Truck drivers and fleet owners need a locking fuel cap for the diesel tank of a heavy truck. Fuel is stolen from parked trucks, and caps are left behind at the pump. The driver must open and close the cap with one gloved hand, without tools, in rain and frost. It comes with two keys, which can be taken out whether it is locked or open. It must stay tied to the tank without any change to the tank. Rain and road spray must stay out of the lock and the fuel.

The cap must keep diesel in when the truck tilts, let out excess vapour, and open a vent by itself in a fire. The tank draws air in through its own breather.

It is sold as a spare for several makes of truck, whose necks differ slightly in depth.

The maker is a vehicle-hardware firm with machining, pressing, casting, moulding, welding, wire forming, heat treatment and plating in house or nearby, and the usual suppliers of forgings, extrusions, rubber and standard parts.

| Item | Target or limit |
|---|---|
| Volume | 30,000 a year |
| Neck (given) | 4 inch Schedule 40 pipe, 114.3 mm outside, 102.3 mm bore |
| Flange inside neck (given) | 82 mm bore; three notches 120° apart, 90 mm across, one 43.5° wide and two 33° |
| Seats under flange (given) | 0.5 mm deep, 37° clockwise from the notches, 10.4 ± 1 mm below pipe end |
| Height above pipe end, shut | at most 30 mm |
| Depth into neck, without tether | at most 55 mm |
| Reach from neck axis | at most 90 mm |
| Mass with tether and keys | at most 600 g |
| Hand force to close | 40 to 100 N |
| Tightness | no leak at 0.3 bar, any position |
| Vapour relief opens | 0.35 to 0.7 bar |
| Fire vent | at least 100 mm² open by 120 °C |
| Prising, locked | 150 N at the handle |
| Tether | 200 to 330 mm; survives a dropped cap |
| Service | −40 to 70 °C, diesel, road spray |

---

**What pressure asks of the grip**

The seal belongs on the pipe's end, which is a flat ring 6 mm wide. An O-ring there has a mean diameter of 107 mm, so 0.7 bar lifts the cap with 0.07 × 8,990 mm² = 630 N. I aim for a clamp force of about 1,030 N, which leaves 400 N on the seal at that pressure. Parts in the clamp's path must also stand 1,400 N, in case the grip is set too tight.

**Twist first, then squeeze**

A plug that expands in the pipe's bore would ignore the flange. At 0.7 bar it must hold 575 N by friction, and with a coefficient of 0.1 on diesel-wet steel that takes 5,750 N of radial force. A plain bayonet that squeezes as it turns drags the seal under full load. With friction of 0.3 at the rubber and 0.15 at the lugs, 1,030 N needs about 23 N·m, too much for a gloved hand on a 122 mm cap.

So I separate the two movements. Three lugs drop through the notches and turn 37° with no clamp load. Then a lever folds flat and draws them up. They enter the flange's seats, so a shut cap can't be twisted off. With the lever raised, a return spring pushes shell and lugs apart, and the lugs clear the flange's underside by 0.9 mm.

**A lever that holds itself shut**

The lever turns on a 4 mm hardened pin through a stainless stem. Its round cam has a radius of 5.5 mm, and its centre lies 3.0 mm below the pin and 0.65 mm behind it. A swing of 104° draws the stem 3.1 mm. The cam passes its highest point 12° before the lever lands, so the clamp force then presses the lever down.

A round cam on flat aluminium would touch along a line. I put an acetal wear plate between them, with a saddle that fits the cam. At 1,030 N the saddle carries 1,030 / (2 × 6.5 × 6.0) = 13 MPa. It slides 3.7 mm on the shell as the lever swings. At 1,400 N the pin bends between the lever's ears with about 1,400 × (12.8 / 4 − 11.9 / 8) / 6.3 = 380 MPa, which hardened steel, yielding above 1,000 MPa, stands.

The paddle reaches 78 mm from the axis, which gives leverage inside the 90 mm limit.

**Necks that differ by a millimetre**

The seal is squeezed by 1.0 mm, from 6 to 5, and a pair of disc springs in series closes by about 0.7 mm. A neck 1 mm shallower would take more than half of that 1.7 mm, so a fixed length won't do. The stem ends in an M8 thread, and a hand wheel on it sets the lugs' depth by 1.25 mm a turn, 1.5 mm either way. Ridges on its rim click past a post on the lug plate and keep the setting. The wheel is 80 mm across these ridges, so it also leads the cap through the 82 mm flange.

**Shell and lug plate**

The shell's rim has a bore of 116 mm and laps the pipe by 7 mm. The inner wall of the seal groove leans 14° over the O-ring, which keeps the ring in when the cap hangs. Cheeks beside the lever take the twist into the shell. The shell's lock tower turns the plate, and a tab on the plate meets the notch's end after 37°.

The lugs measure 87.4 mm across and reach 2.7 mm under the flange. At 1,400 N, a third on each, they bend at the plate's wall with 467 × 6.4 / (20 × 4² / 6) = 56 MPa; A380 yields at about 160 MPa. The first lug hangs from the hood over the tower's window instead, and its stress is still to be worked out.

**A lock that never meets the fuel**

A lock that passes through the shell to block the twist would need a moving fuel seal round its plug. I put the lock in the lever. Its cam turns under a ledge in a well that is closed toward the tank. A foam gasket shuts the well's mouth, and a soft cover plugs the keyhole's pocket.

Five sprung wafers stand 1.4 mm out of the plug and catch in the housing; the right key draws them flush. The plug turns 90°, and the key comes out at either end. A force of 150 N under the lever's tip puts 150 × 78 / 34.3 = 341 N on the lock's cam. That bends its arm with about 490 MPa, which hardened 420 stainless, yielding above 1,000 MPa, stands.

**Two ways out for pressure**

A sprung poppet pulls a rubber disc onto a raised seat of 13.5 mm mean diameter. The spring gives 7.3 N, and 7.3 / 143 mm² is 0.51 bar. For fire, two 10 mm holes are filled with an alloy that melts at 100 °C. Their waisted shape holds the alloy in place.

**Staying with the truck**

A 178 mm spring-steel rod goes into the neck end first and lies across the 102.3 mm bore, so the tank needs no change. A 255 mm chain joins it to the hand wheel. The chain ring is a narrow oval, because a wide ring opens more easily.

**Thirty thousand a year**

- **Aluminium castings:** at this volume shell, lever and plate are die-cast in A380 and chrome plated. They need draft, even walls and a straight pull. The shell's groove, bore, valve seat and ledge are milled, and the lever is drilled for pin and set screw. The plate needs no machining.
- **Zinc castings:** the lock's housing and plug, for their small slots.
- **Mouldings:** the wheel in acetal over its brass nut, the wear plate in acetal and the cover in TPU.
- **Strip:** wafers, shutter, face cap, lock cam and key blanks are stamped. Each key's code is then milled.
- **Bar, sheet and wire:** stem and poppet are turned, gasket and relief seal die-cut, springs and rod formed from wire.
- **Bought:** O-rings, pin, disc springs, nut, washers, clip, set screw, chain, rings and fusible alloy.

**Order of assembly**

Shutter, spring and face cap go on the plug, then wafer springs and wafers. The housing is screwed fast in the lever, the plug slides in, and its tail is riveted over the cam. Gasket, stem, cover, pin, wear plate and stem O-ring follow. A little grease goes into the stem's cross hole before the pin, and what the pin pushes out is wiped off before the wear plate goes on. The shell gets its fusible alloy and relief valve. The stem then passes through the shell and takes return spring, plate, discs, washer and wheel; the main O-ring goes into its groove. The tether comes last. Unscrewing the wheel frees the stack again for service.

**Check against the brief**

- **Volume:** met; 30,000 a year is 120 on each of 250 working days, which one die per casting supplies.
- **Neck and flange:** met. The rim's 116 mm clears the 114.3 mm pipe; lugs 87.4 mm across, 42.5° and 32° wide, clear notches of 90 mm, 43.5° and 33°; the wheel's 80 mm clears the 82 mm bore, and it covers seats from 8.9 to 11.9 mm.
- **Height:** met, 22.8 of 30 mm. **Depth:** met, about 47 of 55 mm with the lever raised. **Reach:** met, 78 of 90 mm.
- **Mass:** about 530 g by estimate; to be weighed.
- **Closing force:** missed in part. I estimate 44 N with usual friction and 77 N dry, but only 32 N with fresh grease on both pin and saddle. So the grease is kept to the pin, since the acetal saddle can run without it. The pin rubs at a radius of 2 mm, the saddle at 5.5 mm under the cam and about 3 mm on the shell. The pin thus has 2 / 10.5 of the grease's effect, which leaves 44 − 12 × 2 / 10.5 = 42 N. Diesel on the saddle may still bring the force below 40 N; it is to be measured with the saddle dry and wet with diesel. If it falls to 32 N, the paddle must give the hand a fifth less reach, which turns 77 N dry into 96 N.
- **Tightness:** to be tested; the clamp exceeds the pressure's lift.
- **Relief:** met by calculation, 0.51 bar against 0.35 to 0.7; each cap is to be tested.
- **Fire vent:** met. The holes open 157 mm², but on the shallowest neck the plate lies 1.7 mm below them and leaves 122 mm² against 100.
- **Prising:** the cam holds; the riveted zinc tail is to be tested.
- **Tether:** length met, 255 mm. The drop is to be tested: I estimate a jerk of up to 190 N, and the ring opens at about 200 N. That is too close for two estimates, so the ring needs thicker wire before release. It isn't for pulling on.
- **Service:** to be tested; the seals are a low-temperature nitrile.
- **Gloved use, rain and frost:** not shown yet; one-handed use and the lock's gasket and cover are to be tried wet and iced.

Two trade-offs remain. Only 2.4 mm of metal lies behind the lever's pin, since a fuller heel makes the lever taller. And the rules that keep the key running smoothly leave only about 60 codes. Some 500 caps a year then share each key; whether that is enough against theft is still to be asked of the buyer.

design.py (build123d, millimetres) builds the pieces and their assembly, and ends with product, the parts list, where each made piece names the folder of its shop programs. Its other words: bodies: what moves as one, the first standing still; joins: how the copies of a body hold; joints: a tree, each at 0 in the pose drawn; after: joints that move first; holds_by: the pair that keeps a setting, or hand, or load; lifted: off the floor for this move; stops: copies that meet at the end of a range; loops: pins that close a linkage; followers: pushed along until they touch; springs: their two ends; order: each copy with the way it comes from, and how far; show: about six seconds of the product at work; set: formed after fitting; along: threaded on before the wire is fixed; beside: lies by the product; flexes: a piece that bends as the hinge; part_of: the larger machine; in_place: wound, tied or threaded where it sits; yearly: how many are made in a year; spec: the ratings, loads, sizes and flows of such a product. Part 1 of 2:

FILE: design.py
from math import cos, radians, sin, tan

from build123d import *


# Levels are measured from the lever's outer face. The lever points along +x.
CAP_TURN = 7.5
WALL, DRAFT, CORE_DRAFT, STOCK = 3, 2, 3, 0.3

# The neck is a 4 inch Schedule 40 pipe with an inner flange of 82 bore and three notches. A twist of 37 degrees, ended by the
# plate's tab, brings the lugs to seats under it, 0.5 deep, so that a locked cap can't be twisted off. As drawn, the wheel is
# set for seats 10.4 below the pipe's end; it takes up 1.5 either way, at 1.25 a turn

# Shell. Rim and seal mate with the end of that pipe. Its top is nowhere lower than its edge, so rain runs off.
RIM_R, RIM_BORE_R, RIM_Z, RIM_EDGE = 61.2, 58, 30, 1.2
TOP_Z, TOP_FLAT_R, EDGE_Z, SPRING_SEAT_R, SPRING_SEAT_Z = 14.8, 48, 15.4, 11.3, 20
FLOOR_Z = TOP_Z + WALL
LAND_R, LAND_Z = 47.2, 22.6
SEAL_BORE, SEAL_CORD, SEAL_STRETCH = 100, 6, 1
GROOVE_IN_R, GROOVE_OUT_R, GROOVE_CORNER, DOVETAIL = 51, 57.6, 0.762, 14
GROOVE_Z = LAND_Z - 0.8 * SEAL_CORD  # the clamp squeezes the seal 17%
BORE_D, BOSS_D, BOSS_Z, LEAD_IN = 12, 17.4, 29, 0.7
CHEEK_X, CHEEK_Y, CHEEK_T, BACK_X, BACK_T, COLLAR_Z, DRAIN_W = 10.5, 13.9, 3.8, -6.3, 5.4, 1.2, 6
TOWER_X0, TOWER_X1, TOWER_Y, TOWER_Z = 12.4, 39.2, 15.7, 29.8  # closed well under the lock
WELL_X0, WELL_X1, WELL_Y, WELL_Z, CURB_T, CURB_Z = 14.2, 37.2, 13, 27.3, 2.2, 13
LEDGE_Z, UNDERCUT_H, UNDERCUT_D, UNDERCUT_R = 23, 2.9, 14, 12.6
FUSES, FUSE_AT_R, FUSE_D, FUSE_MOUTH_D, FUSE_Z = (150, 210), 28, 10, 11.4, 20.2  # melted out, they open 157 mm2

# Lever. Its round cam turns in the wear plate's saddle; the cam's centre lies 12 degrees past the pin, so the load keeps it shut.
PADDLE_X, PADDLE_R, PADDLE_T, PADDLE_CORNER = 78, 52, 4, 4
FAN_X, FAN_RUN, FAN_ANGLE = 46, 20, 52
HUB_Y, HUB_Z, FORK_X, FORK_Y, PARTING_Z, LEVER_DRAFT = 13.5, 11, 9.3, 6.3, 2.4, 1.5
PIN_D, PIN_L, PIN_Z, PIN_PRESS, PIN_PLAY = 4, 26, 4.8, 0.02, 0.1
CAM_X, CAM_Z, CAM_R, HEEL_X, SWING = -0.65, 7.8, 5.5, -4.4, 104
WEAR_X0, WEAR_X1, WEAR_W, WEAR_T, WEAR_SLOT = -5.2, 7.7, 26.6, 2.4, 12.4
GASKET_T, GASKET_W, GASKET_LAP = 3, 3.2, 0.3  # squeezed by a third on the well's curb
COVER_R, COVER_T, COVER_Z, STRAP_W, STUD_X, STUD_D = 12.9, 1.2, 1.3, 7, 49, 3.4
TAB_Y, POCKET_R, POCKET_Z, COVER_GRIP = 18.5, 11.5, 4.8, 0.3

# Stem and clamp spring
STEM_D, THREAD_D, THREAD_PITCH, THREAD_L = 11.92, 8, 1.25, 15
STEM_Z, STEM_CHAMFER, SHOULDER_Z, STEM_END_Z = 0.4, 1, 32.9, 54.5  # the shoulder ends the wheel's travel
GLAND_Z, GLAND_W, GLAND_D, SMALL_CORD = 17, 2.5, 9.1, 1.8
DISCS, DISC_D, DISC_BORE, DISC_T, DISC_H = 2, 20, 8.2, 1, 1.53  # 1.55 free; on the neck 1030 N closes the pair by 0.7
WASHER_D, WASHER_T = 28, 3
NUT_AF, NUT_D, NUT_L, NUT_THREAD_L, NUT_PROUD = 12, 11.5, 18, 14, 1.2

# Pressure plate. The return spring holds it against the discs, so it follows the wheel.
RING_R, LUG_R, LUG_Z, LUG_TOP_Z = 39.2, 43.7, 32.5, 36.5
LUG_END, LUG_ARC, POST_AT, POST_R, POST_Z = 22, 32, -15.5, 41, 47
STOP_AT, STOP_R, STOP_Z, RAMP_L, RAMP_H = -17.2, 41.7, 27.5, 6, 1.3
PADS = [(40.2, 17), (40.2, 118), (40.2, 238), (22, -42), (30, 24)]  # radius, angle
DISH_R, DISH_Z, DISH_T, PLATE_BOSS_R, RIB_BOSS_R = 36, 22.2, 2.6, 15, 31.5
HOOD_Z, PLATE_Z = TOWER_Z + 2, 34.5
PLATE_HUB_Z = PLATE_Z + WALL
WASHER_Z = PLATE_HUB_Z + DISCS * DISC_H
NUT_Z = WASHER_Z + WASHER_T

# Retainer: the hand wheel that sets the grip. Its nubs click past the plate's post.
WHEEL_TURN, WHEEL_R, WHEEL_DRAFT = -61, 36.6, 1
SKIRT_Z, RIB_END_Z, RIB_Z, SHUT_Z, BRIM_Z, RIDGE_Z = 38, 42, 47, 57, 60.8, 66.5
RIDGE_R, RECESS_R, RECESS_Z, DOME_R, RECESS_WALL = 13.7, 10.6, 57.3, 8.7, 2
WHEEL_HUB_R, WINDOW_R, SPOKE_W, WEDGE_CORNER, RIB_EDGE, PIP_D = 16.1, 33.1, 2.6, 2, 0.8, 2
SLOT_Y, SLOT_W, SLOT_X0, SLOT_X1 = 4.5, 6.4, 15.8, 32.8
NUB_R, NUB_L, NUB_W, NUB_AT, NUB_Z, EAR_AT = 37.1, 5.6, 3.5, 13.3, 59.5, 38.6
FLOORED, EYE_FLOOR_Z, EYE_FLOOR_T = (0, 4), 55.5, 3
EYES = [(-23.8, 6.2, 6.4), (-30.6, 5.2, 3), (16.8, 19, 6.8), (23, 14.8, 5.5)]
TUBE_R, NUT_BOSS_R = 14.1, 8.9

# Lock: five wafers, key out in both positions, drawn unlocked
LOCK_X, FACE_Z, STRIP_T = 24, 1.7, 0.38
HEAD_D, HEAD_Z, RECESS_DEPTH, PLUG_R, BORE_DRAFT, LOCK_DRAFT, PLUG_PLAY = 19.4, 5.9, 3, 6.33, 0.5, 1, 0.07
HOUSING_D, FLANGE_D, FLANGE_Z, STEP_Z, NECK_D, HOUSING_Z = 18.6, 20.2, 9.4, 19.4, 15.4, 23.2
TAIL_D, TAIL_AF, RIVET_D, RIVET_H, BOLT_T, BOLT_W, BOLT_REACH, BOLT_HUB_R = 7, 5.4, 9.6, 1.3, 1.9, 6, 11.5, 5.9
WAFER_T, WAFER_W, WAFER_R, WAFER_ARM, WAFER_SPRING_X, WINDOW_W = 1.21, 5, 6.2, 1.6, 3.6, 2.7
WAFER_OUT, WAFER_BACK = 1.4, 1.3  # how far a wafer stands out at rest, and how far the key's tip may push it out behind
SHUTTER_W, SHUTTER_H, SHUTTER_TIP, SHUTTER_BACK, SHUTTER_TRAVEL = 8.4, 2.7, -1.15, 2.9, 2.25
SET_SCREW_D, SET_SCREW_L, SET_SCREW_AT, DIMPLE_D, DIMPLE_DEPTH = 3, 5, 90, 2.1, 0.7
WAFER_SIDES = (-1, 1, -1, 1, -1)  # where each spring lies; the first is clear of the shutter
HOUSING_KEY_W, SLOT_DRAFT, CRIMP_Z, CRIMP_L, CRIMP_ANGLE = 3, 1, 4.4, 1.1, 25
SHUTTER_KNEE = SHUTTER_TIP + SHUTTER_H - STRIP_T * cos(radians(45))
PLUG_Z, FRONT_Z, BOLT_Z = FACE_Z + STRIP_T, HEAD_Z + 0.15, HOUSING_Z + 0.2
SET_SCREW_Z = (FRONT_Z + FLANGE_Z) / 2
DIMPLE_R = FLANGE_D / 2 - DIMPLE_DEPTH

# Key, measured from the middle of its head. Each lock is loaded, and its keys are cut, to a code of its own: the first cut 1 or 2,
# one of the last two 1, so that the keyway guides the tip, neighbours two depths apart at most, and a zigzag that no straight
# strip follows within a depth.
KEY_T, BOW_D, BOW_RIM, BOW_SINK, FIELD_X, FIELD_CORNER, KEY_HOLE_X, KEY_HOLE_D = 1.9, 21, 0.9, 0.2, 8.3, 4.8, -5.7, 5
KEY_SHOULDER, KEY_CREST, KEY_TIP, BLADE_Y, FLANK = 17.7, 33.4, 37.8, 3.1, 33
CODE, FIRST_CUT, CUT_PITCH, CUT_STEP, CUT_FLAT = (2, 4, 2, 3, 1), 22.8, 2.5, 0.4, 1.2
CUTS = [(FIRST_CUT + i * CUT_PITCH, BLADE_Y - (depth - 1) * CUT_STEP) for i, depth in enumerate(CODE)]
WAFER_Z = [x - KEY_SHOULDER + FACE_Z for x, _ in CUTS]
KEYWAY_X, KEYWAY_Y, KEYWAY_Z = KEY_T / 2 + 0.15, BLADE_Y + 0.08, KEY_TIP - KEY_SHOULDER + FACE_Z + 0.3

# Relief valve: 7.3 N presses a rubber disc of 40 Shore a tenth into a narrow seat of 13.5, and it opens at 0.5 bar
VALVE_Y, VALVE_BOSS_Z, VALVE_BORE, GUARD_R, GUARD_T, GUARD_Z = 26.5, 19.4, 4.3, 8.8, 2.4, 9.8
VALVE_SEAT_D, VALVE_SEAT_W, VALVE_SEAT_Z, VALVE_SINK = 13, 0.5, 13.6, 0.6
POPPET_D, POPPET_T, POPPET_STEM_D, POPPET_LIFT = 15.6, 1.8, 4, 2
RELIEF_SEAL_D, RELIEF_SEAL_BORE, RELIEF_SEAL_T = 15.4, 3.7, 1.5  # stretched on the stem
KEEPER_D, KEEPER_T, CLIP_GROOVE_D, CLIP_GROOVE_W = 12, 1, 3.2, 0.7
POPPET_Z = VALVE_SEAT_Z - 0.9 * RELIEF_SEAL_T

# Coil springs
RETURN_SPRING = dict(wire=1.8, outer=22, active_coils=2.5, free_length=24, fitted_length=PLATE_Z - SPRING_SEAT_Z)
RELIEF_SPRING = dict(wire=0.8, outer=9.2, active_coils=4, free_length=13.8, fitted_length=9)
LOCK_SPRING = dict(wire=0.2, outer=2, active_coils=7, free_length=6.6, fitted_length=5.6)
SHUTTER_SPRING_Z = PLUG_Z + RECESS_DEPTH - LOCK_SPRING["outer"] / 2 - 0.05
KEEPER_Z = VALVE_BOSS_Z + RELIEF_SPRING["fitted_length"]
CLIP_Z = KEEPER_Z + KEEPER_T
POPPET_END_Z = CLIP_Z + 2.2

# Tether
ROD_D, ROD_LEG, ROD_CHAMFER, COIL_R, COIL_ARC, COIL_PITCH = 3, 88.8, 0.4, 9.2, 356, 3.2
LINK_T, LINK_W, LINK_L, LINK_EYE, LINK_BAR, FOLD_R, FOLD_W, FOLD_ANGLE = 0.5, 5.8, 12.3, 6.8, 1.1, 1.65, 2.4, 7.8
CHAIN_RING_L, CHAIN_RING_W, CHAIN_RING_WIRE = 12, 5.5, 1.2
KEY_RING_R, KEY_RING_WIRE = 9.2, 0.9

ROD = (-90.1, 14.2, 1.9, -1.8, 2, 172.6)
LINKS = [
    (-84.9, 21.2, 4.5, 8, 14, 64), (-83.8, 28.9, 3, 13, -6, 177), (-92.2, 31.5, 3.6, 4, 7, 85), (-89.2, 41.5, 2.3, -5, -3, 21),
    (-80.2, 47.2, 2.7, -7, 3, 84), (-77.5, 58.3, 2.3, -8, 0, 44), (-69, 66.6, 2.3, -9, 3, 44), (-59.9, 72.2, 2.3, -8, -8, -23),
    (-51.4, 71, 3.1, -9, 6, 48), (-44.5, 75.1, 2.6, -7, 4, -59), (-41.9, 66.2, 2.2, 0, 1, -161), (-53.2, 62.9, 2.2, 0, -2, -173),
    (-60.4, 59.6, 2.4, -3, 0, -66), (-54.3, 51.9, 2.5, 0, -56, 23), (-48.2, 54.2, 12.5, 14, -66, 6), (-43.2, 53.9, 23.2, 49, -57, -33),
    (-37.8, 49.7, 32.7, 65, -42, -54), (-32.6, 42.7, 40.9, 59, -45, -45), (-26.7, 36.8, 49.5, 90, -56, -82), (-26.1, 33.5, 58.9, -59, -26, 39),
    (-18.1, 39, 64.8, -26, -7, -20), (-11.6, 34.4, 66.7, -5, 37, -98),
]
CHAIN_RING = (-27.8, 5.4, 56.2, 90, 94, 2)
KEYS = [(44.7, 74.4, 1.95, -5.5, 0.5, -52.5), (49.2, 76.6, 3.95, -6, 4.5, -36.5)]
KEY_RING = (37, 78.3, 9.7, 84, 32, 11)

ON_FLOOR = (Align.CENTER, Align.CENTER, Align.MIN)


def slope(angle, run):
    return tan(radians(angle)) * run


def level(z):
    return Plane.XY.offset(z)


def outline(corners):
    """A polygon; a corner's third number is its radius."""
    clockwise = sum(a[0] * b[1] - a[1] * b[0] for a, b in zip(corners, corners[1:] + corners[:1])) < 0
    with BuildSketch() as shape:
        Polygon(*[c[:2] for c in (corners[::-1] if clockwise else corners)], align=None)
        for x, y, radius in [c for c in corners if len(c) > 2]:
            fillet(shape.vertices().sort_by_distance((x, y, 0))[0], radius)
    return shape.sketch


def both_sides(half):
    """Corners on the +y side, and their mirror image."""
    return [*half, *[(x, -y, *r) for x, y, *r in reversed(half) if y]]


def turned(corners):
    """A profile of (radius, level) corners, revolved about z."""
    with BuildPart() as body:
        with BuildSketch(Plane.XZ):
            add(outline(corners))
        revolve()
    return body.part


def drafted(shape, start, end, angle, edge=0):
    """A sketch extruded from one level to another, narrowing on the way; edge rounds its far end."""
    start_plane = Plane((0, 0, start), z_dir=(0, 0, end - start))
    with BuildPart() as body:
        with BuildSketch(level(start)):
            add(shape)
        extrude(amount=abs(end - start), dir=start_plane.z_dir)
        draft(body.faces().sort_by(Axis.Z)[1:-1], start_plane, angle)
        if edge:
            fillet(body.faces().sort_by(Axis.Z)[-(end > start)].edges(), edge)
    return body.part


def polar(radius, angle):
    return radius * cos(radians(angle)), radius * sin(radians(angle))


def pose(x, y, z, roll, pitch, heading):
    return Pos(x, y, z) * Rot(Z=heading) * Rot(Y=pitch) * Rot(X=roll)


def on_set_screw(radius):
    """A place on the set screw's axis, so far from the lock's; z points outward."""
    return Rot(Z=SET_SCREW_AT) * Pos(radius, 0, SET_SCREW_Z) * Rot(Y=90)


def tower_outline(room=0):
    return outline(both_sides([(TOWER_X0 - room, TOWER_Y + room, 7 + room), (TOWER_X1 + room, TOWER_Y + room, 12.5 + room)]))


def well_outline(room=0):
    return outline(both_sides([(WELL_X0 - room, WELL_Y + room, 10 + room), (WELL_X1 + room, WELL_Y + room, 10 + room)]))


def make_fuse():
    """Poured into its waisted hole; the alloy swells as it sets, and seals"""
    return turned([(0, TOP_Z), (FUSE_MOUTH_D / 2, TOP_Z), (FUSE_D / 2, (TOP_Z + FUSE_Z) / 2), (FUSE_MOUTH_D / 2, FUSE_Z), (0, FUSE_Z)])


def shell_casting():
    """The shell as it leaves the die, with stock in the seal groove, the bore and the valve's seat."""
    cup_r, seat_r = RELIEF_SPRING["outer"] / 2 + 0.3, VALVE_SEAT_D / 2 + VALVE_SEAT_W
    fuses = [polar(FUSE_AT_R, angle) for angle in FUSES]
    with BuildPart() as shell:
        add(turned([(0, TOP_Z), (TOP_FLAT_R, TOP_Z, 20), (RIM_R - 0.5, EDGE_Z, 3), (RIM_R, RIM_Z, RIM_EDGE), (RIM_BORE_R + 0.4, RIM_Z, 0.8),
                    (RIM_BORE_R, LAND_Z), (GROOVE_OUT_R - STOCK, LAND_Z), (GROOVE_OUT_R - 2 * STOCK, GROOVE_Z + STOCK, 1),
                    (GROOVE_IN_R + 2 * STOCK, GROOVE_Z + STOCK, 1), (GROOVE_IN_R + STOCK, LAND_Z), (LAND_R, LAND_Z, 1),
                    (LAND_R - 1.2, FLOOR_Z, 3), (SPRING_SEAT_R, SPRING_SEAT_Z), (BOSS_D / 2, SPRING_SEAT_Z, 0.5),
                    (BOSS_D / 2 - slope(DRAFT, BOSS_Z - SPRING_SEAT_Z), BOSS_Z, 0.8), (0, BOSS_Z)]))
        # Lock tower, bosses for the fusible plugs, and a cup for the valve's spring
        add(drafted(tower_outline(), FLOOR_Z, TOWER_Z, DRAFT, 1))
        fillet(shell.edges(Select.NEW), 0.8)
        with Locations(*fuses):
            add(turned([(0, FLOOR_Z), (FUSE_MOUTH_D / 2 + 3, FLOOR_Z), (FUSE_MOUTH_D / 2 + 1, FUSE_Z), (0, FUSE_Z)]))
            add(make_fuse(), mode=Mode.SUBTRACT)
        with Locations((0, VALVE_Y)):
            add(turned([(0, FLOOR_Z), (cup_r + 2.2, FLOOR_Z), (cup_r + 1.5, VALVE_BOSS_Z + 1), (cup_r + 0.1, VALVE_BOSS_Z + 1), (cup_r, VALVE_BOSS_Z), (0, VALVE_BOSS_Z)]))
        # Collar: its cheeks take the lever's twist and cover the pin's ends; its back, split to drain, stops the raised lever
        cheek = outline([(BACK_X - BACK_T, DRAIN_W / 2, 1.5), (BACK_X - BACK_T, CHEEK_Y + CHEEK_T, 4.5), (CHEEK_X, CHEEK_Y + CHEEK_T, 1.5), (CHEEK_X, CHEEK_Y, 1.5),
                         (BACK_X, CHEEK_Y, 0.6), (BACK_X, DRAIN_W / 2, 1.5)])
        add([drafted(side, TOP_Z, COLLAR_Z, DRAFT, 0.7) for side in (cheek, cheek.mirror(Plane.XZ))])
        # Curb round the well's mouth, for the lever's gasket
        add(drafted(well_outline(CURB_T), TOP_Z, CURB_Z, CORE_DRAFT, 0.4))
        # Guard round the valve's head, with gaps for vapour and rain, and the valve's raised seat
        with BuildSketch(mode=Mode.PRIVATE) as guard, Locations((0, VALVE_Y)):
            for start in (-32, 58, 148):
                SlotArc(CenterArc((0, 0), GUARD_R + GUARD_T / 2, start, 64, mode=Mode.PRIVATE), GUARD_T)
        add([drafted(wall, TOP_Z, GUARD_Z, CORE_DRAFT, 0.5) for wall in guard.faces()])
        top = shell.faces().filter_by(Plane.XY).sort_by(SortBy.AREA)[-1]
        fillet([edge for wire in top.inner_wires() for edge in wire.edges()], 0.5)
        with Locations((0, VALVE_Y)):
            add(turned([(0, TOP_Z), (seat_r + 0.5, TOP_Z), (seat_r, VALVE_SEAT_Z), (seat_r - 0.1, VALVE_SEAT_Z - STOCK), (0, VALVE_SEAT_Z - STOCK)]))
        # The well, whose sloping wall clears the lock as it swings
        with BuildPart(mode=Mode.SUBTRACT) as well:
            with BuildSketch(level(CURB_Z)):
                add(well_outline())
            with BuildSketch(level(WELL_Z)):
                add(outline(both_sides([(WELL_X0 + 0.7, WELL_Y - 0.9, 7), (LOCK_X + 7.4, WELL_Y - 0.9, 7)])))
            loft()
            fillet(well.edges().group_by(Axis.Z)[-1], 0.6)
        # Cored bore, and the valve's vent slot
        with BuildSketch(level(TOP_Z)):
            Circle(BORE_D / 2 - STOCK)
        extrude(amount=BOSS_Z - TOP_Z, taper=DRAFT, mode=Mode.SUBTRACT)
        with BuildSketch(level(VALVE_SEAT_Z - STOCK)), Locations((0, VALVE_Y)):
            SlotOverall(7.8, 3.2)
        extrude(amount=VALVE_BOSS_Z - VALVE_SEAT_Z + STOCK, taper=CORE_DRAFT, mode=Mode.SUBTRACT)
    return shell.part


def make_shell():
    with BuildPart() as shell:
        add(shell_casting())
        # Seal groove; its inner wall leans over the O-ring and keeps it in
        add(turned([(GROOVE_IN_R, LAND_Z), (GROOVE_IN_R - slope(DOVETAIL, LAND_Z - GROOVE_Z), GROOVE_Z), (GROOVE_OUT_R, GROOVE_Z, GROOVE_CORNER), (GROOVE_OUT_R, LAND_Z)]), mode=Mode.SUBTRACT)
        # Stem bore, with a lead-in for the O-ring
        add(turned([(0, TOP_Z), (BORE_D / 2 + slope(30, LEAD_IN), TOP_Z), (BORE_D / 2, TOP_Z + LEAD_IN), (BORE_D / 2, BOSS_Z), (0, BOSS_Z)]), mode=Mode.SUBTRACT)
        # Valve seat and guide
        with Locations(Plane((0, VALVE_Y, VALVE_SEAT_Z), z_dir=(0, 0, -1))):
            Cylinder(POPPET_D / 2, STOCK, align=ON_FLOOR, mode=Mode.SUBTRACT)
            CounterBoreHole(VALVE_BORE / 2, VALVE_SEAT_D / 2, VALVE_SINK, VALVE_BOSS_Z - VALVE_SEAT_Z)
        # Undercut that makes the ledge for the lock's cam
        with BuildSketch(Plane((LOCK_X, 0, LEDGE_Z))):
            Circle(UNDERCUT_R)
            Rectangle(UNDERCUT_R, UNDERCUT_R, align=Align.MIN, mode=Mode.INTERSECT)
            with PolarLocations(UNDERCUT_R - UNDERCUT_D / 2, 2, angular_range=180):
                Circle(UNDERCUT_D / 2)
        extrude(amount=UNDERCUT_H, mode=Mode.SUBTRACT)
    return shell.part


def lever_profile():
    """The lever from the side: the round cam, and a full heel round the pin that clears the saddle when raised"""
    with BuildSketch(Plane.XZ) as side:
        with Locations((CAM_X, CAM_Z)):
            Circle(CAM_R)
        add(outline([(HEEL_X, 0, PIN_Z), (PADDLE_X + 1, 0), (PADDLE_X + 1, HUB_Z), (HEEL_X, HUB_Z)]))
        fillet(side.vertices().sort_by_distance((CAM_R, HUB_Z, 0))[0], 1)
        fillet(side.vertices().sort_by_distance((HEEL_X, PIN_Z - 1, 0))[0], 0.8)
    return side.sketch

def cover_outline(room=0):
    """Lid, finger tab and strap of the lock's cover"""
    with BuildSketch() as plan:
        with Locations((LOCK_X, 0)):
            Circle(COVER_R + room)
        SlotCenterPoint(((LOCK_X + STUD_X) / 2, 0), (STUD_X, 0), STRAP_W + 2 * room)
        with Locations((LOCK_X, -TAB_Y / 2)):
            RectangleRounded(STRAP_W + 2 + 2 * room, TAB_Y + 2 * room, 2 + room)
        fillet(plan.vertices().filter_by(lambda v: abs((Vector(v) - Vector(LOCK_X, 0)).length - COVER_R - room) < 0.01), 1.5)
    return plan.sketch

def lever_casting():
    nose, boss = CAM_X - CAM_R - 1, well_outline(GASKET_W - GASKET_LAP + 0.2)
    with BuildPart() as lever:
        # Paddle: a fan with a curved end
        with BuildSketch(mode=Mode.PRIVATE) as plan:
            add(outline(both_sides([(nose, HUB_Y), (FAN_X, HUB_Y, 20), (FAN_X + 2 * FAN_RUN, HUB_Y + 2 * slope(FAN_ANGLE, FAN_RUN))])))
            with Locations((PADDLE_X - PADDLE_R, 0)):
                Circle(PADDLE_R, mode=Mode.INTERSECT)
            fillet(plan.vertices().filter_by(lambda v: abs(v.Y) > 30), PADDLE_CORNER)
            add(boss)
            fillet(plan.vertices().filter_by(lambda v: abs(abs(v.Y) - HUB_Y) < 0.01 and 0 < v.X < WELL_X1 - 1), 2)
        add(drafted(plan.sketch, PARTING_Z, 0, CORE_DRAFT, 1.5))
        add(drafted(plan.sketch, PARTING_Z, PADDLE_T, LEVER_DRAFT))
        # Hub, with the cam at its nose and at its tail the lock's boss, which roofs the well
        add(drafted(boss + (plan.sketch & outline(both_sides([(nose, TAB_Y), (LOCK_X, TAB_Y)]))), PARTING_Z, TOP_Z, LEVER_DRAFT))
        extrude(lever_profile(), amount=PADDLE_R, both=True, mode=Mode.INTERSECT)
        # Two ribs stiffen the paddle; their crests land on the shell
        with BuildPart(mode=Mode.PRIVATE) as ribs:
            with BuildSketch(level(PADDLE_T)), Locations((FAN_X + 1, 0)), GridLocations(0, 16, 1, 2):
                SlotOverall(22, 3)
            extrude(amount=TOP_Z - PADDLE_T, taper=DRAFT)
            with BuildSketch(Plane.XZ):
                add(outline([(0, 0), (0, HUB_Z), (FAN_X - 5.4, HUB_Z, 0.8), (FAN_X - 5, TOP_Z, 0.8), (FAN_X, TOP_Z, 3), (FAN_X + 10, PADDLE_T), (FAN_X + 10, 0)]))
            extrude(amount=HUB_Y, both=True, mode=Mode.INTERSECT)
        add(ribs)
        paddle = lever.faces().filter_by(Plane.XY).filter_by_position(Axis.Z, PADDLE_T - 0.1, PADDLE_T + 0.1)[0]
        fillet(paddle.edges().filter_by(lambda e: abs(e.center().Y) < 10 and e.center().X < FAN_X + 11), 0.8)
        # Fork for the stem, open right through
        fork = outline(both_sides([(nose - 3, FORK_Y, 2), (FORK_X, FORK_Y, 2)]))
        add([drafted(fork, PARTING_Z, 0, -CORE_DRAFT), drafted(fork, PARTING_Z, TOP_Z, -2.5)], mode=Mode.SUBTRACT)
        # Recess for the cover, a hole for its stud, and the lock's pocket with a notch for the housing's key
        add(drafted(cover_outline(0.5), 0, COVER_Z, 5), mode=Mode.SUBTRACT)
        with Locations((STUD_X, 0)):
            Cone(STUD_D / 2 + 0.25, STUD_D / 2, PADDLE_T, align=ON_FLOOR, mode=Mode.SUBTRACT)
        with Locations((LOCK_X, 0)):
            add(turned([(0, 0), (POCKET_R + 0.1, 0), (POCKET_R - 0.1, POCKET_Z), (FLANGE_D / 2 + 0.3, POCKET_Z), (FLANGE_D / 2 + 0.1, FLANGE_Z),
                        (HOUSING_D / 2 + 0.15, FLANGE_Z), (HOUSING_D / 2 + 0.05, HUB_Z), (0, HUB_Z)]), mode=Mode.SUBTRACT)
        with BuildSketch(Plane((LOCK_X, 0, POCKET_Z))):
            Rectangle(POCKET_R - 0.3, HOUSING_KEY_W + 0.5, align=(Align.MAX, Align.CENTER))
        extrude(amount=FLANGE_Z - POCKET_Z, taper=DRAFT, mode=Mode.SUBTRACT)
    return lever.part


def make_lever():
    with BuildPart() as lever:
        add(lever_casting())
        with Locations(Plane((0, 0, PIN_Z), z_dir=(0, 1, 0))):
            Hole((PIN_D - PIN_PRESS) / 2)
        with Locations(Pos(LOCK_X, 0) * on_set_screw(0)):
            Cylinder(SET_SCREW_D / 2, TAB_Y, align=ON_FLOOR, mode=Mode.SUBTRACT)
    return lever.part


def make_wear_plate():
    """The cam turns in its saddle, and draws it along the shell's top, astride the stem"""
    with BuildPart() as plate:
        with BuildSketch(level(TOP_Z)) as plan:
            add(outline(both_sides([(WEAR_X0, WEAR_W / 2), (WEAR_X1, WEAR_W / 2)])))
            SlotCenterPoint((WEAR_X0, 0), (0, 0), WEAR_SLOT, mode=Mode.SUBTRACT)
            fillet(plan.vertices().filter_by(lambda v: v.X != 0), 0.8)
        extrude(amount=-WEAR_T, taper=1)
        with Locations(Plane((CAM_X, 0, CAM_Z), z_dir=(0, 1, 0))):
            Hole(CAM_R)
    return plate.part


def make_gasket():
    """Stuck under the lever; it shuts the lock's well against rain"""
    with BuildPart() as gasket:
        with BuildSketch():
            add(well_outline(GASKET_W - GASKET_LAP))
            add(well_outline(-GASKET_LAP), mode=Mode.SUBTRACT)
        extrude(amount=GASKET_T)
    return gasket.part


def make_cover():
    """Its skirt plugs the lock's pocket against rain; a barbed stud holds its strap"""
    skirt_r, skirt_z, r = POCKET_R + COVER_GRIP, POCKET_Z - 0.4, STUD_D / 2
    with BuildPart() as cover:
        with BuildSketch(level(COVER_Z)):
            add(cover_outline())
        extrude(amount=-COVER_T)
        with Locations((LOCK_X, 0)):
            add(turned([(skirt_r - 1.5, COVER_Z), (skirt_r, COVER_Z), (skirt_r - 0.05, skirt_z - 1), (skirt_r - 0.6, skirt_z), (skirt_r - 1.4, skirt_z)]))
        with Locations((STUD_X, 0)):
            add(turned([(0, COVER_Z), (r, COVER_Z), (r, PADDLE_T), (r + 0.5, PADDLE_T), (r + 0.5, PADDLE_T + 0.5), (r - 0.6, PADDLE_T + 2.5), (0, PADDLE_T + 2.5)]))
    return cover.part


def plate_windows():
    """Room for the shell's lock tower, whose flats turn the plate, and for the relief valve"""
    with BuildSketch() as plan:
        add(outline(both_sides([(TOWER_X0 - 0.5, TOWER_Y + 0.6, 7.5), (LUG_R + 3, TOWER_Y + 0.6, 3)])))
    with BuildSketch() as gap, Locations((TOWER_X0, 0)):
        RectangleRounded(10, 15, 1.5)
    with BuildSketch() as valve, Locations((0, VALVE_Y)):
        SlotOverall(KEEPER_D + 4.6, KEEPER_D + 2.2)
    return [drafted(plan.sketch, DISH_Z, HOOD_Z, CORE_DRAFT, 2), *[drafted(s.sketch, DISH_Z, HOOD_Z, CORE_DRAFT) for s in (gap, valve)]]


def lug_ramps():
    """Lead-ins under the leading ends of the lugs"""
    with BuildPart() as ramps, Locations((0, 0, LUG_Z)), PolarLocations(LUG_R + 0.5, 3, LUG_END):
        Cone(RAMP_L + 1, 1, RAMP_H, align=ON_FLOOR)
    return ramps.part


def make_plate():
    floor_z = DISH_Z + DISH_T
    with BuildPart() as plate:
        add(turned([(THREAD_D / 2 + 0.2, PLATE_Z), (PLATE_BOSS_R - 3.2, PLATE_Z, 1), (PLATE_BOSS_R - 2.6, DISH_Z, 1.5), (DISH_R - 0.4, DISH_Z, 2.5),
                    (DISH_R, LUG_Z, 1), (RING_R, LUG_Z), (RING_R - 0.2, LUG_TOP_Z, 0.8), (DISH_R - 2.6, LUG_TOP_Z, 1.5), (DISH_R - 3.2, floor_z, 1.5),
                    (PLATE_BOSS_R, floor_z, 1.5), (PLATE_BOSS_R - 0.5, PLATE_HUB_Z, 2.5), (THREAD_D / 2 + 0.2, PLATE_HUB_Z)]))
        # Three bayonet lugs; the first runs on under the post
        for turn, arc in ((0, LUG_END - POST_AT + 5), (120, LUG_ARC), (240, LUG_ARC)):
            with BuildSketch(mode=Mode.PRIVATE) as lug:
                with BuildLine():
                    tip = CenterArc((0, 0), LUG_R, LUG_END + turn - arc, arc)
                    Polyline(tip @ 1, polar(DISH_R + 1, LUG_END + turn), polar(DISH_R + 1, LUG_END + turn - arc), tip @ 0)
                make_face()
                fillet(lug.vertices(), 1.3)
            add(drafted(lug.sketch, LUG_Z, LUG_TOP_Z, CORE_DRAFT, 0.6))
        split(bisect_by=Plane.YZ.offset(LUG_R - 0.15), keep=Keep.BOTTOM)  # flat where the gate is sheared off
        add(lug_ramps(), mode=Mode.SUBTRACT)
        # Post: the wheel's detent
        with BuildSketch(mode=Mode.PRIVATE) as post, PolarLocations(POST_R, 1, POST_AT):
            RectangleRounded(3.6, 5.6, 1.4)
        add(drafted(post.sketch, LUG_TOP_Z, POST_Z, DRAFT, 0.8))
        # Ribs, each with an ejector's boss at its outer end
        with BuildSketch(mode=Mode.PRIVATE) as rib:
            Rectangle(DISH_R - PLATE_BOSS_R, 3.8)
        with PolarLocations((DISH_R + PLATE_BOSS_R) / 2 - 1.6, 5, 60, 300):
            add(drafted(rib.sketch, floor_z, LUG_TOP_Z - 1.7, DRAFT, 0.8))
        fillet(plate.edges().filter_by(GeomType.LINE).filter_by_position(Axis.Z, floor_z - 0.1, floor_z + 0.1), 0.8)
        with PolarLocations(RIB_BOSS_R, 5, 60, 300):
            add(turned([(0, floor_z), (2.9, floor_z), (2.5, LUG_TOP_Z - 1.2, 0.4), (0, LUG_TOP_Z - 1.2)]))
        # Hood over the lock tower, which ties the first lug to the hub
        with BuildSketch(mode=Mode.PRIVATE) as hood:
            add(outline(both_sides([(0, 0), (slope(30, TOWER_Y + 4), TOWER_Y + 4), (LUG_R, TOWER_Y + 4)])))
            Circle(DISH_R - 0.5, mode=Mode.INTERSECT)
            Circle(PLATE_BOSS_R - 2.4, mode=Mode.SUBTRACT)
        add(drafted(hood.sketch, floor_z, LUG_TOP_Z, DRAFT))
        add(plate_windows(), mode=Mode.SUBTRACT)
        # Ejector pads on the lugs and the hood
        with Locations(*[(*polar(*pad), LUG_TOP_Z) for pad in PADS]):
            Cylinder(2.4, 0.2, align=ON_FLOOR)
        # Tab under the first lug: it stays in the neck's notch, whose end stops the twist
        with BuildSketch(mode=Mode.PRIVATE) as tab, PolarLocations(STOP_R, 1, STOP_AT):
            RectangleRounded(3.4, 4, 1)
        add(drafted(tab.sketch, LUG_Z, STOP_Z, CORE_DRAFT, 0.5))
    return plate.part


def retainer_windows():
    """Three times round: a wedge, its mirror image, and the pair of slots between them."""
    with BuildSketch() as slot:
        SlotOverall(SLOT_X1 - SLOT_X0, SLOT_W)
    with BuildSketch() as wedge:
        Circle(WINDOW_R)
        Circle(WHEEL_HUB_R + 0.3, mode=Mode.SUBTRACT)
        with Locations((0, SLOT_Y + SLOT_W / 2 + SPOKE_W)):
            Rectangle(WHEEL_R, WHEEL_R, align=Align.MIN, mode=Mode.INTERSECT)
        with Locations(Rot(Z=60) * Pos(0, -SPOKE_W / 2)):
            Rectangle(WHEEL_R, WHEEL_R, align=Align.MIN, mode=Mode.SUBTRACT)
        fillet(wedge.vertices(), WEDGE_CORNER)
    slots = [Pos((SLOT_X0 + SLOT_X1) / 2, y) * slot.sketch for y in (SLOT_Y, -SLOT_Y)]
    return [Rot(Z=a) * shape for a in (0, 120, 240) for shape in (wedge.sketch, wedge.sketch.mirror(Plane.XZ), *slots)]


def nut_outside():
    """A hexagon with a groove keys the nut in the wheel"""
    r = NUT_D / 2
    with BuildPart() as nut:
        add(turned([(0, 0), (r, 0), (r, NUT_L - 2.2), (r - 2.2, NUT_L), (0, NUT_L)]))
        with BuildSketch(level(NUT_PROUD + 1.5)):
            RegularPolygon(NUT_AF / 2, 6, major_radius=False)
        extrude(amount=8)
        with Locations((0, 0, NUT_PROUD + 4.5)):
            add(make_washer(NUT_D - 1.2, 2 * NUT_AF, 2), mode=Mode.SUBTRACT)
    return nut.part


def make_wheel_nut():
    with BuildPart() as nut:
        add(nut_outside())
        Cylinder(THREAD_D / 2, NUT_THREAD_L, align=ON_FLOOR, mode=Mode.SUBTRACT)
    return nut.part


def make_retainer():
    foot_r = WHEEL_R + slope(WHEEL_DRAFT, BRIM_Z - SKIRT_Z)
    cup_r, cup_z, boss_z = RECESS_R + 1.8, RECESS_Z - RECESS_WALL, NUT_Z + NUT_PROUD
    with BuildPart() as wheel:
        # Conical wheel with a skirt, a hub tube, a recess, and a boss for the nut
        add(turned([(0, boss_z), (NUT_BOSS_R, boss_z, 0.8), (NUT_BOSS_R + 0.2, cup_z, 0.8), (cup_r - 0.1, cup_z, 1), (cup_r, RIDGE_Z - 3.2), (TUBE_R - 0.2, RIDGE_Z - 3.2),
                    (TUBE_R, RIB_Z), (WHEEL_HUB_R, RIB_Z), (WINDOW_R + 0.6, RIB_END_Z), (foot_r - 2.8, SKIRT_Z), (foot_r, SKIRT_Z), (WHEEL_R, BRIM_Z, 1.2),
                    (RIDGE_R, RIDGE_Z), (RECESS_R, RIDGE_Z - 1), (RECESS_R - 0.2, RECESS_Z), (0, RECESS_Z)]))
        # Dome with its gate pip, over the nut's closed end
        with BuildSketch(Plane.XZ), Locations((0, RECESS_Z)):
            Circle(DOME_R)
            Rectangle(DOME_R, DOME_R, align=Align.MIN, mode=Mode.INTERSECT)
            Rectangle(PIP_D / 2, RIDGE_Z - RECESS_Z, align=Align.MIN)
        revolve()
        with Locations((0, 0, NUT_Z)):
            add(nut_outside(), mode=Mode.SUBTRACT)
        # Windows; two wedges keep a floor with eyes
        for i, window in enumerate(retainer_windows()):
            above, below = (EYE_FLOOR_Z, EYE_FLOOR_Z - EYE_FLOOR_T) if i in FLOORED else (SHUT_Z, SHUT_Z)
            add(drafted(window, RIDGE_Z, above, WHEEL_DRAFT), mode=Mode.SUBTRACT)
            add(drafted(window, SHUT_Z - 2 * (RIDGE_Z - SHUT_Z), below, WHEEL_DRAFT / 2), mode=Mode.SUBTRACT)
        cone = wheel.faces().filter_by(lambda f: f.bounding_box().min.Z > NUB_Z).sort_by(SortBy.AREA)[-1]
        fillet([e for wire in cone.inner_wires() for e in wire.edges() if e.bounding_box().min.Z < RIDGE_Z - 0.1], RIB_EDGE)
        with BuildSketch(level(EYE_FLOOR_Z)):
            for x, y, d in EYES:
                with Locations((x, y)):
                    Circle(d / 2)
        extrude(amount=-EYE_FLOOR_T, mode=Mode.SUBTRACT)
        # Six guide nubs and an ear: each presses 0.6 on the plate's post as it passes
        for angle, top in [(a + side * NUB_AT, NUB_Z) for a in (0, 120, 240) for side in (1, -1)] + [(EAR_AT, POST_Z)]:
            with BuildSketch(mode=Mode.PRIVATE) as nub, PolarLocations(NUB_R, 1, angle):
                SlotOverall(NUB_L, NUB_W)
            add(drafted(nub.sketch, SKIRT_Z, top, 0.6, 0.5))
        # The spokes' junctions with the skirt are cored from behind
        for angle in (0, 60, NUB_AT + 3, -NUB_AT - 3):
            with Locations((0, 0, SKIRT_Z)), PolarLocations(WINDOW_R + 0.8, 3, angle):
                Cone(1.6, 1.25, SHUT_Z - SKIRT_Z, align=ON_FLOOR, mode=Mode.SUBTRACT)
    return wheel.part


def make_stem():
    """The origin is the pin's axis"""
    r, top, gland, shoulder, end = STEM_D / 2, *(z - PIN_Z for z in (STEM_Z, GLAND_Z, SHOULDER_Z, STEM_END_Z))
    with BuildPart() as stem:
        add(turned([(0, top), (r - STEM_CHAMFER, top), (r, top + STEM_CHAMFER), (r, gland), (GLAND_D / 2, gland), (GLAND_D / 2, gland + GLAND_W), (r, gland + GLAND_W),
                    (r, shoulder - 0.4), (r - 0.4, shoulder), (THREAD_D / 2, shoulder, 0.4), (THREAD_D / 2, end - 0.8), (THREAD_D / 2 - 0.8, end), (0, end)]))
        with Locations(Plane.XZ):
            Hole((PIN_D + PIN_PLAY) / 2)
    return stem.part


def make_poppet():
    """The origin is the face that backs the rubber disc"""
    r, clip, end = POPPET_STEM_D / 2, CLIP_Z - POPPET_Z, POPPET_END_Z - POPPET_Z
    return turned([(0, -POPPET_T), (POPPET_D / 2 - 0.5, -POPPET_T), (POPPET_D / 2, 0.5 - POPPET_T), (POPPET_D / 2, 0), (r, 0, 0.2),
                   (r, clip), (CLIP_GROOVE_D / 2, clip), (CLIP_GROOVE_D / 2, clip + CLIP_GROOVE_W), (r, clip + CLIP_GROOVE_W), (r, end - 0.3), (r - 0.3, end), (0, end)])


def make_relief_seal():
    return make_washer(RELIEF_SEAL_BORE, RELIEF_SEAL_D, RELIEF_SEAL_T)


def plug_r(z):
    return PLUG_R - slope(BORE_DRAFT, z - HEAD_Z)


def housing_casting():
    """Lock housing"""
    r, front = HOUSING_D / 2, FRONT_Z
    with BuildPart() as housing:
        add(turned([(plug_r(front) + PLUG_PLAY, front), (FLANGE_D / 2, front), (FLANGE_D / 2 - 0.05, FLANGE_Z), (r, FLANGE_Z), (r - slope(LOCK_DRAFT, STEP_Z - FLANGE_Z), STEP_Z, 0.8),
                    (NECK_D / 2, STEP_Z, 0.5), (NECK_D / 2 - 0.15, HOUSING_Z + BOLT_T), (BOLT_HUB_R + 0.35, HOUSING_Z + BOLT_T), (BOLT_HUB_R + 0.3, HOUSING_Z),
                    (BOLT_HUB_R - 0.3, HOUSING_Z), (BOLT_HUB_R - 0.25, HOUSING_Z - 1.2), (plug_r(HOUSING_Z - 1.2) + PLUG_PLAY, HOUSING_Z - 1.2)]))
        # Key for the lever's notch
        with BuildSketch(level(front)), Locations((-FLANGE_D / 2, 0)):
            Rectangle(1.8, HOUSING_KEY_W)
        extrude(amount=FLANGE_Z - front, taper=DRAFT)
        # Grooves for the wafers, which overlap their walls by 1.3; the floor stops each where the key's flank can still lift it
        with BuildSketch(mode=Mode.PRIVATE) as groove, Locations(((WAFER_OUT - WAFER_BACK) / 2, 0)):
            RectangleRounded(2 * WAFER_R + WAFER_OUT + WAFER_BACK + 0.2, WAFER_W + 0.6, 0.4)
        with PolarLocations(0, 2, angular_range=180):
            add(drafted(groove.sketch, front, WAFER_Z[-1] + 1.2, BORE_DRAFT), mode=Mode.SUBTRACT)
        # The cam turns a quarter between the ends of the rear collar
        with BuildSketch(Plane((-BOLT_W / 2, -BOLT_W / 2, HOUSING_Z))):
            Rectangle(NECK_D, NECK_D, align=Align.MIN)
        extrude(amount=BOLT_T, mode=Mode.SUBTRACT)
    return housing.part


def make_housing():
    """The set screw's tip stands in a drilled dimple"""
    r = DIMPLE_D / 2
    with BuildPart() as housing:
        add(housing_casting())
        with Locations(on_set_screw(DIMPLE_R)):
            add(turned([(0, -slope(31, r)), (r, 0), (r, 2 * DIMPLE_DEPTH), (0, 2 * DIMPLE_DEPTH)]), mode=Mode.SUBTRACT)
    return housing.part


def keyway():
    """Shutter recess and keyway of the plug"""
    floor = PLUG_Z + RECESS_DEPTH
    back, wide = SHUTTER_BACK + SHUTTER_TRAVEL + 0.05, SHUTTER_W / 2 + 0.22
    seat = SHUTTER_BACK + LOCK_SPRING["fitted_length"] + 0.03
    with BuildPart() as room:
        with BuildSketch(level(PLUG_Z)):
            add(outline(both_sides([(SHUTTER_TIP - 0.12, wide), (back, wide), (back, 1.25), (seat, 1.25)])))
        extrude(amount=RECESS_DEPTH, taper=LOCK_DRAFT)
        with BuildSketch(level(floor)):
            Rectangle(2 * KEYWAY_X + 0.2, 2 * KEYWAY_Y + 0.26)
        extrude(amount=KEYWAY_Z - floor, taper=0.6)
    return room.part


def spring_pocket(i):
    """Room for the arm and the spring of a wafer; they lie left and right in turn"""
    floor_y = WAFER_ARM + WAFER_OUT - LOCK_SPRING["fitted_length"]
    with BuildPart() as pocket:
        with BuildSketch(Plane((WAFER_SIDES[i] * WAFER_SPRING_X, HEAD_D / 2, WAFER_Z[i]), x_dir=(WAFER_SIDES[i], 0, 0), z_dir=(0, -1, 0))):
            Circle(LOCK_SPRING["outer"] / 2 + 0.38)
        extrude(amount=HEAD_D / 2 - floor_y, taper=LOCK_DRAFT)
    return pocket.part

def make_plug(riveted=True):
    """Lock plug; its tail is riveted over the cam"""
    shoulder = HOUSING_Z - 1.4
    with BuildPart() as plug:
        add(turned([(0, PLUG_Z), (HEAD_D / 2, PLUG_Z, 2 * STRIP_T), (HEAD_D / 2, CRIMP_Z), (HEAD_D / 2 - slope(CRIMP_ANGLE, HEAD_Z - 0.1 - CRIMP_Z), HEAD_Z - 0.1),
                    (PLUG_R, HEAD_Z), (plug_r(shoulder), shoulder), (BOLT_HUB_R - 0.4, shoulder + 0.05), (BOLT_HUB_R - 0.4, BOLT_Z), (0, BOLT_Z)]))
        # Tail with flats for the cam; as cast, it is longer by the metal of the rivet's head
        head = turned([(0, BOLT_Z + BOLT_T), (RIVET_D / 2, BOLT_Z + BOLT_T), (RIVET_D / 2, BOLT_Z + BOLT_T + RIVET_H, 0.8), (0, BOLT_Z + BOLT_T + RIVET_H)])
        with BuildSketch(level(BOLT_Z)) as tail:
            Circle(TAIL_D / 2)
            Rectangle(TAIL_D, TAIL_AF, mode=Mode.INTERSECT)
        extrude(amount=BOLT_T + (0 if riveted else head.volume / tail.sketch.area), taper=BORE_DRAFT)
        if riveted:
            add(head)
        add(keyway(), mode=Mode.SUBTRACT)
        # Wafer slots, narrowest at the parting
        for i, z in enumerate(WAFER_Z):
            for side in (1, -1):
                with BuildSketch(Plane((0, side * HEAD_D / 2, z), x_dir=(1, 0, 0), z_dir=(0, -side, 0))):
                    Rectangle(WAFER_W + 0.3 + 2 * slope(SLOT_DRAFT, HEAD_D / 2), WAFER_T + 0.2 + 2 * slope(SLOT_DRAFT, HEAD_D / 2))
                extrude(amount=HEAD_D / 2, taper=SLOT_DRAFT, mode=Mode.SUBTRACT)
            add(spring_pocket(i), mode=Mode.SUBTRACT)
    return plug.part


def wafer_corners():
    """The ends follow the bore, and their square corners catch in its grooves."""
    half, tip = WAFER_W / 2, WAFER_R - 0.5
    return [(-half, -tip, 0.2), (-0.6, -WAFER_R, 3), (0.6, -WAFER_R, 3), (half, -tip, 0.2), (half, WAFER_ARM, 0.15), (4.55, WAFER_ARM, 0.3), (4.55, WAFER_ARM + 1.4, 0.8),
            (half, WAFER_ARM + 1.4, 0.3), (half, tip, 0.2), (0.6, WAFER_R, 3), (-0.6, WAFER_R, 3), (-half, tip, 0.2)]


def wafer_window(depth):
    """Wider than the keyway, so that the key's tip can't catch its sides; its edge allows for the key's play."""
    half, edge = WINDOW_W / 2, (depth - 1) * CUT_STEP - BLADE_Y + (KEYWAY_Y - BLADE_Y) / 2
    return [(x, y, 0.2) for x, y in [(-half, edge), (half, edge), (half, edge + 2 * BLADE_Y + 0.3), (-half, edge + 2 * BLADE_Y + 0.3)]]


def make_wafer(depth):
    """A key cut to this depth draws the wafer flush with the plug"""
    with BuildPart() as wafer:
        with BuildSketch():
            add(outline(wafer_corners()))
            add(outline(wafer_window(depth)), mode=Mode.SUBTRACT)
        extrude(amount=WAFER_T / 2, both=True)
    return wafer.part


def make_lock_cam():
    """Its arm turns under the shell's ledge"""
    with BuildPart() as cam:
        with BuildSketch() as plan:
            Circle(BOLT_HUB_R)
            with Locations((0, (BOLT_REACH - BOLT_W / 2) / 2)):
                SlotOverall(BOLT_REACH + BOLT_W / 2, BOLT_W, rotation=90)
            fillet(plan.vertices().filter_by(lambda v: 1 < v.Y < BOLT_HUB_R), 0.5)
            with BuildSketch(mode=Mode.SUBTRACT):
                Circle(TAIL_D / 2 + 0.05)
                Rectangle(2 * TAIL_D, TAIL_AF + 0.1, mode=Mode.INTERSECT)
        extrude(amount=BOLT_T)
    return cam.part


def make_shutter():
    """The key's tip pushes its 45 degree ramp aside; z = 0 is the face under the cap"""
    t, deep, knee = STRIP_T, SHUTTER_H, SHUTTER_KNEE
    with BuildPart() as shutter:
        with BuildSketch(Plane.XZ):
            add(outline([(SHUTTER_TIP, knee - SHUTTER_TIP), (knee, 0, 2 * t), (SHUTTER_BACK, 0, 2 * t), (SHUTTER_BACK, deep), (SHUTTER_BACK - t, deep),
                         (SHUTTER_BACK - t, t, t), (knee + slope(22.5, t), t, t), (SHUTTER_TIP + t * cos(radians(45)), deep)]))
        extrude(amount=SHUTTER_W / 2, both=True)
    return shutter.part


def make_face_cap(angle=CRIMP_ANGLE):
    """Drawn cup; its rim is rolled in behind the plug's head, and the key's shoulder stops on it"""
    r, t, knee = HEAD_D / 2, STRIP_T, CRIMP_Z - FACE_Z
    (up, inward), (out, on) = polar(CRIMP_L, angle), polar(t, angle)
    with BuildPart() as cap:
        add(turned([(0, 0), (r + t, 0, 3 * t), (r + t, knee + slope(angle / 2, t)), (r - inward + out, knee + up + on), (r - inward, knee + up), (r, knee), (r, t, 2 * t), (0, t)]))
        with BuildSketch():
            RectangleRounded(2 * KEYWAY_X, 2 * KEYWAY_Y, 0.3)
        extrude(amount=t, mode=Mode.SUBTRACT)
    return cap.part


def key_blank():
    edge = [(BOW_D / 2 - 3, 4.75), (KEY_SHOULDER, 3.7), (KEY_SHOULDER, BLADE_Y), (KEY_CREST, BLADE_Y, 1.5), (KEY_CREST + BLADE_Y / slope(FLANK, 1), 0, 0.5)]
    with BuildSketch() as key:
        Circle(BOW_D / 2)
        add(outline(both_sides(edge)))
    return key.sketch


def key_cuts():
    """The code along one edge: a flat for each wafer, joined by flanks that it slides over."""
    flats, clear = [(x + side * CUT_FLAT / 2, y) for x, y in CUTS for side in (-1, 1)], BLADE_Y + 0.4
    (x0, y0), (x1, y1) = flats[0], flats[-1]
    return [(x0 - (clear - y0) / slope(FLANK, 1), clear), *flats, (x1 + (clear - y1) / slope(FLANK, 1), clear)]


def make_key():
    with BuildPart() as key:
        with BuildSketch():
            add(key_blank())
            add([outline([(x, side * y) for x, y in key_cuts()]) for side in (1, -1)], mode=Mode.SUBTRACT)
            with Locations((KEY_HOLE_X, 0)):
                Circle(KEY_HOLE_D / 2, mode=Mode.SUBTRACT)
        extrude(amount=KEY_T / 2, both=True)
        with BuildSketch(level(KEY_T / 2)) as field:
            Circle(BOW_D / 2 - BOW_RIM)
            split(bisect_by=Plane.YZ.offset(FIELD_X), keep=Keep.BOTTOM)
            fillet(field.vertices().filter_by(lambda v: v.X > 0), FIELD_CORNER)
        extrude(amount=-BOW_SINK, mode=Mode.SUBTRACT)
    return key.part


def make_rod():
    """Two legs from one coil about z; the first leg comes in along +y."""
    with BuildPart() as rod:
        with BuildLine() as path:
            coil = Helix(COIL_PITCH, COIL_PITCH * COIL_ARC / 360, COIL_R)
            leg = Line((COIL_R, -ROD_LEG), coil @ 0)
            Line(coil @ 1, coil @ 1 + Vector(polar(ROD_LEG, 90 + COIL_ARC)))
        with BuildSketch(Plane(leg @ 0, z_dir=leg % 0)):
            Circle(ROD_D / 2)
        sweep(path=path.wire(), transition=Transition.TRANSFORMED)
        chamfer([f.outer_wire().edge() for f in rod.faces().filter_by(GeomType.PLANE)], ROD_CHAMFER)
    return rod.part


def make_link():
    """A flat link folded double at its waist; the origin is the middle of the fold."""
    with BuildPart() as link:
        with BuildSketch(Plane.XZ):
            for r, mode in ((FOLD_R + LINK_T, Mode.ADD), (FOLD_R, Mode.SUBTRACT)):
                x, z = polar(r, 90 - FOLD_ANGLE)
                Circle(r, mode=mode)
                Polygon((x, z), (x, -z), (r / sin(radians(FOLD_ANGLE)), 0), align=None, mode=mode)
        extrude(amount=LINK_W / 2, both=True)
        with BuildSketch():
            add(outline(both_sides([(-2 * FOLD_R, FOLD_W / 2), (2.4, FOLD_W / 2, 1.5), (5, LINK_W / 2, 3), (LINK_L, LINK_W / 2, LINK_W / 2 - 0.1)])))
            with Locations((LINK_L - LINK_BAR - LINK_EYE / 2, 0)):
                SlotOverall(LINK_EYE, LINK_W - 2 * LINK_BAR, mode=Mode.SUBTRACT)
        extrude(amount=LINK_W, both=True, mode=Mode.INTERSECT)
    return link.part


def make_chain():
    link = make_link()
    return Compound([pose(*place) * link for place in LINKS])


def make_chain_ring():
    """A narrow oval, which stays shut when the cap drops on its chain; its ends are butted"""
    with BuildPart() as ring:
        with BuildSketch(mode=Mode.PRIVATE) as oval:
            SlotOverall(CHAIN_RING_L - CHAIN_RING_WIRE, CHAIN_RING_W - CHAIN_RING_WIRE)
        path = oval.wire()
        with BuildSketch(Plane(path @ 0, z_dir=path % 0)):
            Circle(CHAIN_RING_WIRE / 2)
        sweep(path=path)
    return ring.part


def make_ring(radius, wire, turns=1):
    with BuildPart() as ring:
        with BuildSketch(Plane.XZ), Locations((radius, 0)), GridLocations(0, 0.9 * wire, 1, turns):
            Circle(wire / 2)
        revolve()
    return ring.part


def make_washer(bore, outside, high):
    return turned([(bore / 2, 0), (outside / 2, 0), (outside / 2, high), (bore / 2, high)])


def make_spring(spring):
    return make_washer(spring["outer"] - 2 * spring["wire"], spring["outer"], spring["fitted_length"])


def make_disc_spring():
    rise = DISC_H - DISC_T
    return turned([(DISC_BORE / 2, rise), (DISC_D / 2, 0), (DISC_D / 2, DISC_T), (DISC_BORE / 2, DISC_H)])


def make_pin():
    r = PIN_D / 2
    return turned([(0, 0), (r - 0.6, 0), (r, 0.6), (r, PIN_L - 0.6), (r - 0.6, PIN_L), (0, PIN_L)])


def make_set_screw():
    r = SET_SCREW_D / 2
    with BuildPart() as screw:
        add(turned([(0, -SET_SCREW_L), (1, -SET_SCREW_L), (1, 0.75 - SET_SCREW_L), (r, 1.25 - SET_SCREW_L), (r, 0), (0, 0)]))
        with BuildSketch():
            RegularPolygon(0.75, 6, major_radius=False)
        extrude(amount=-1.5, mode=Mode.SUBTRACT)
    return screw.part


def make_clip():
    with BuildPart() as clip:
        with BuildSketch():
            Circle(3.5)
            Circle(CLIP_GROOVE_D / 2, mode=Mode.SUBTRACT)
            Polygon((0, -1.35), (4, -1.9), (4, 1.9), (0, 1.35), align=None, mode=Mode.SUBTRACT)
        extrude(amount=0.6)
    return clip.part


if __name__ == "__main__":
    cap = Rot(Z=CAP_TURN)
    lock, valve, wheel = cap * Pos(LOCK_X, 0), cap * Pos(0, VALVE_Y), cap * Rot(Z=WHEEL_TURN)
    key, disc, lock_spring = make_key(), make_disc_spring(), make_spring(LOCK_SPRING)
    wafer = {depth: make_wafer(depth) for depth in set(CODE)}
    slots = [lock * Pos(0, WAFER_OUT, z) * Rot(Y=90 - 90 * side) for side, z in zip(WAFER_SIDES, WAFER_Z)]
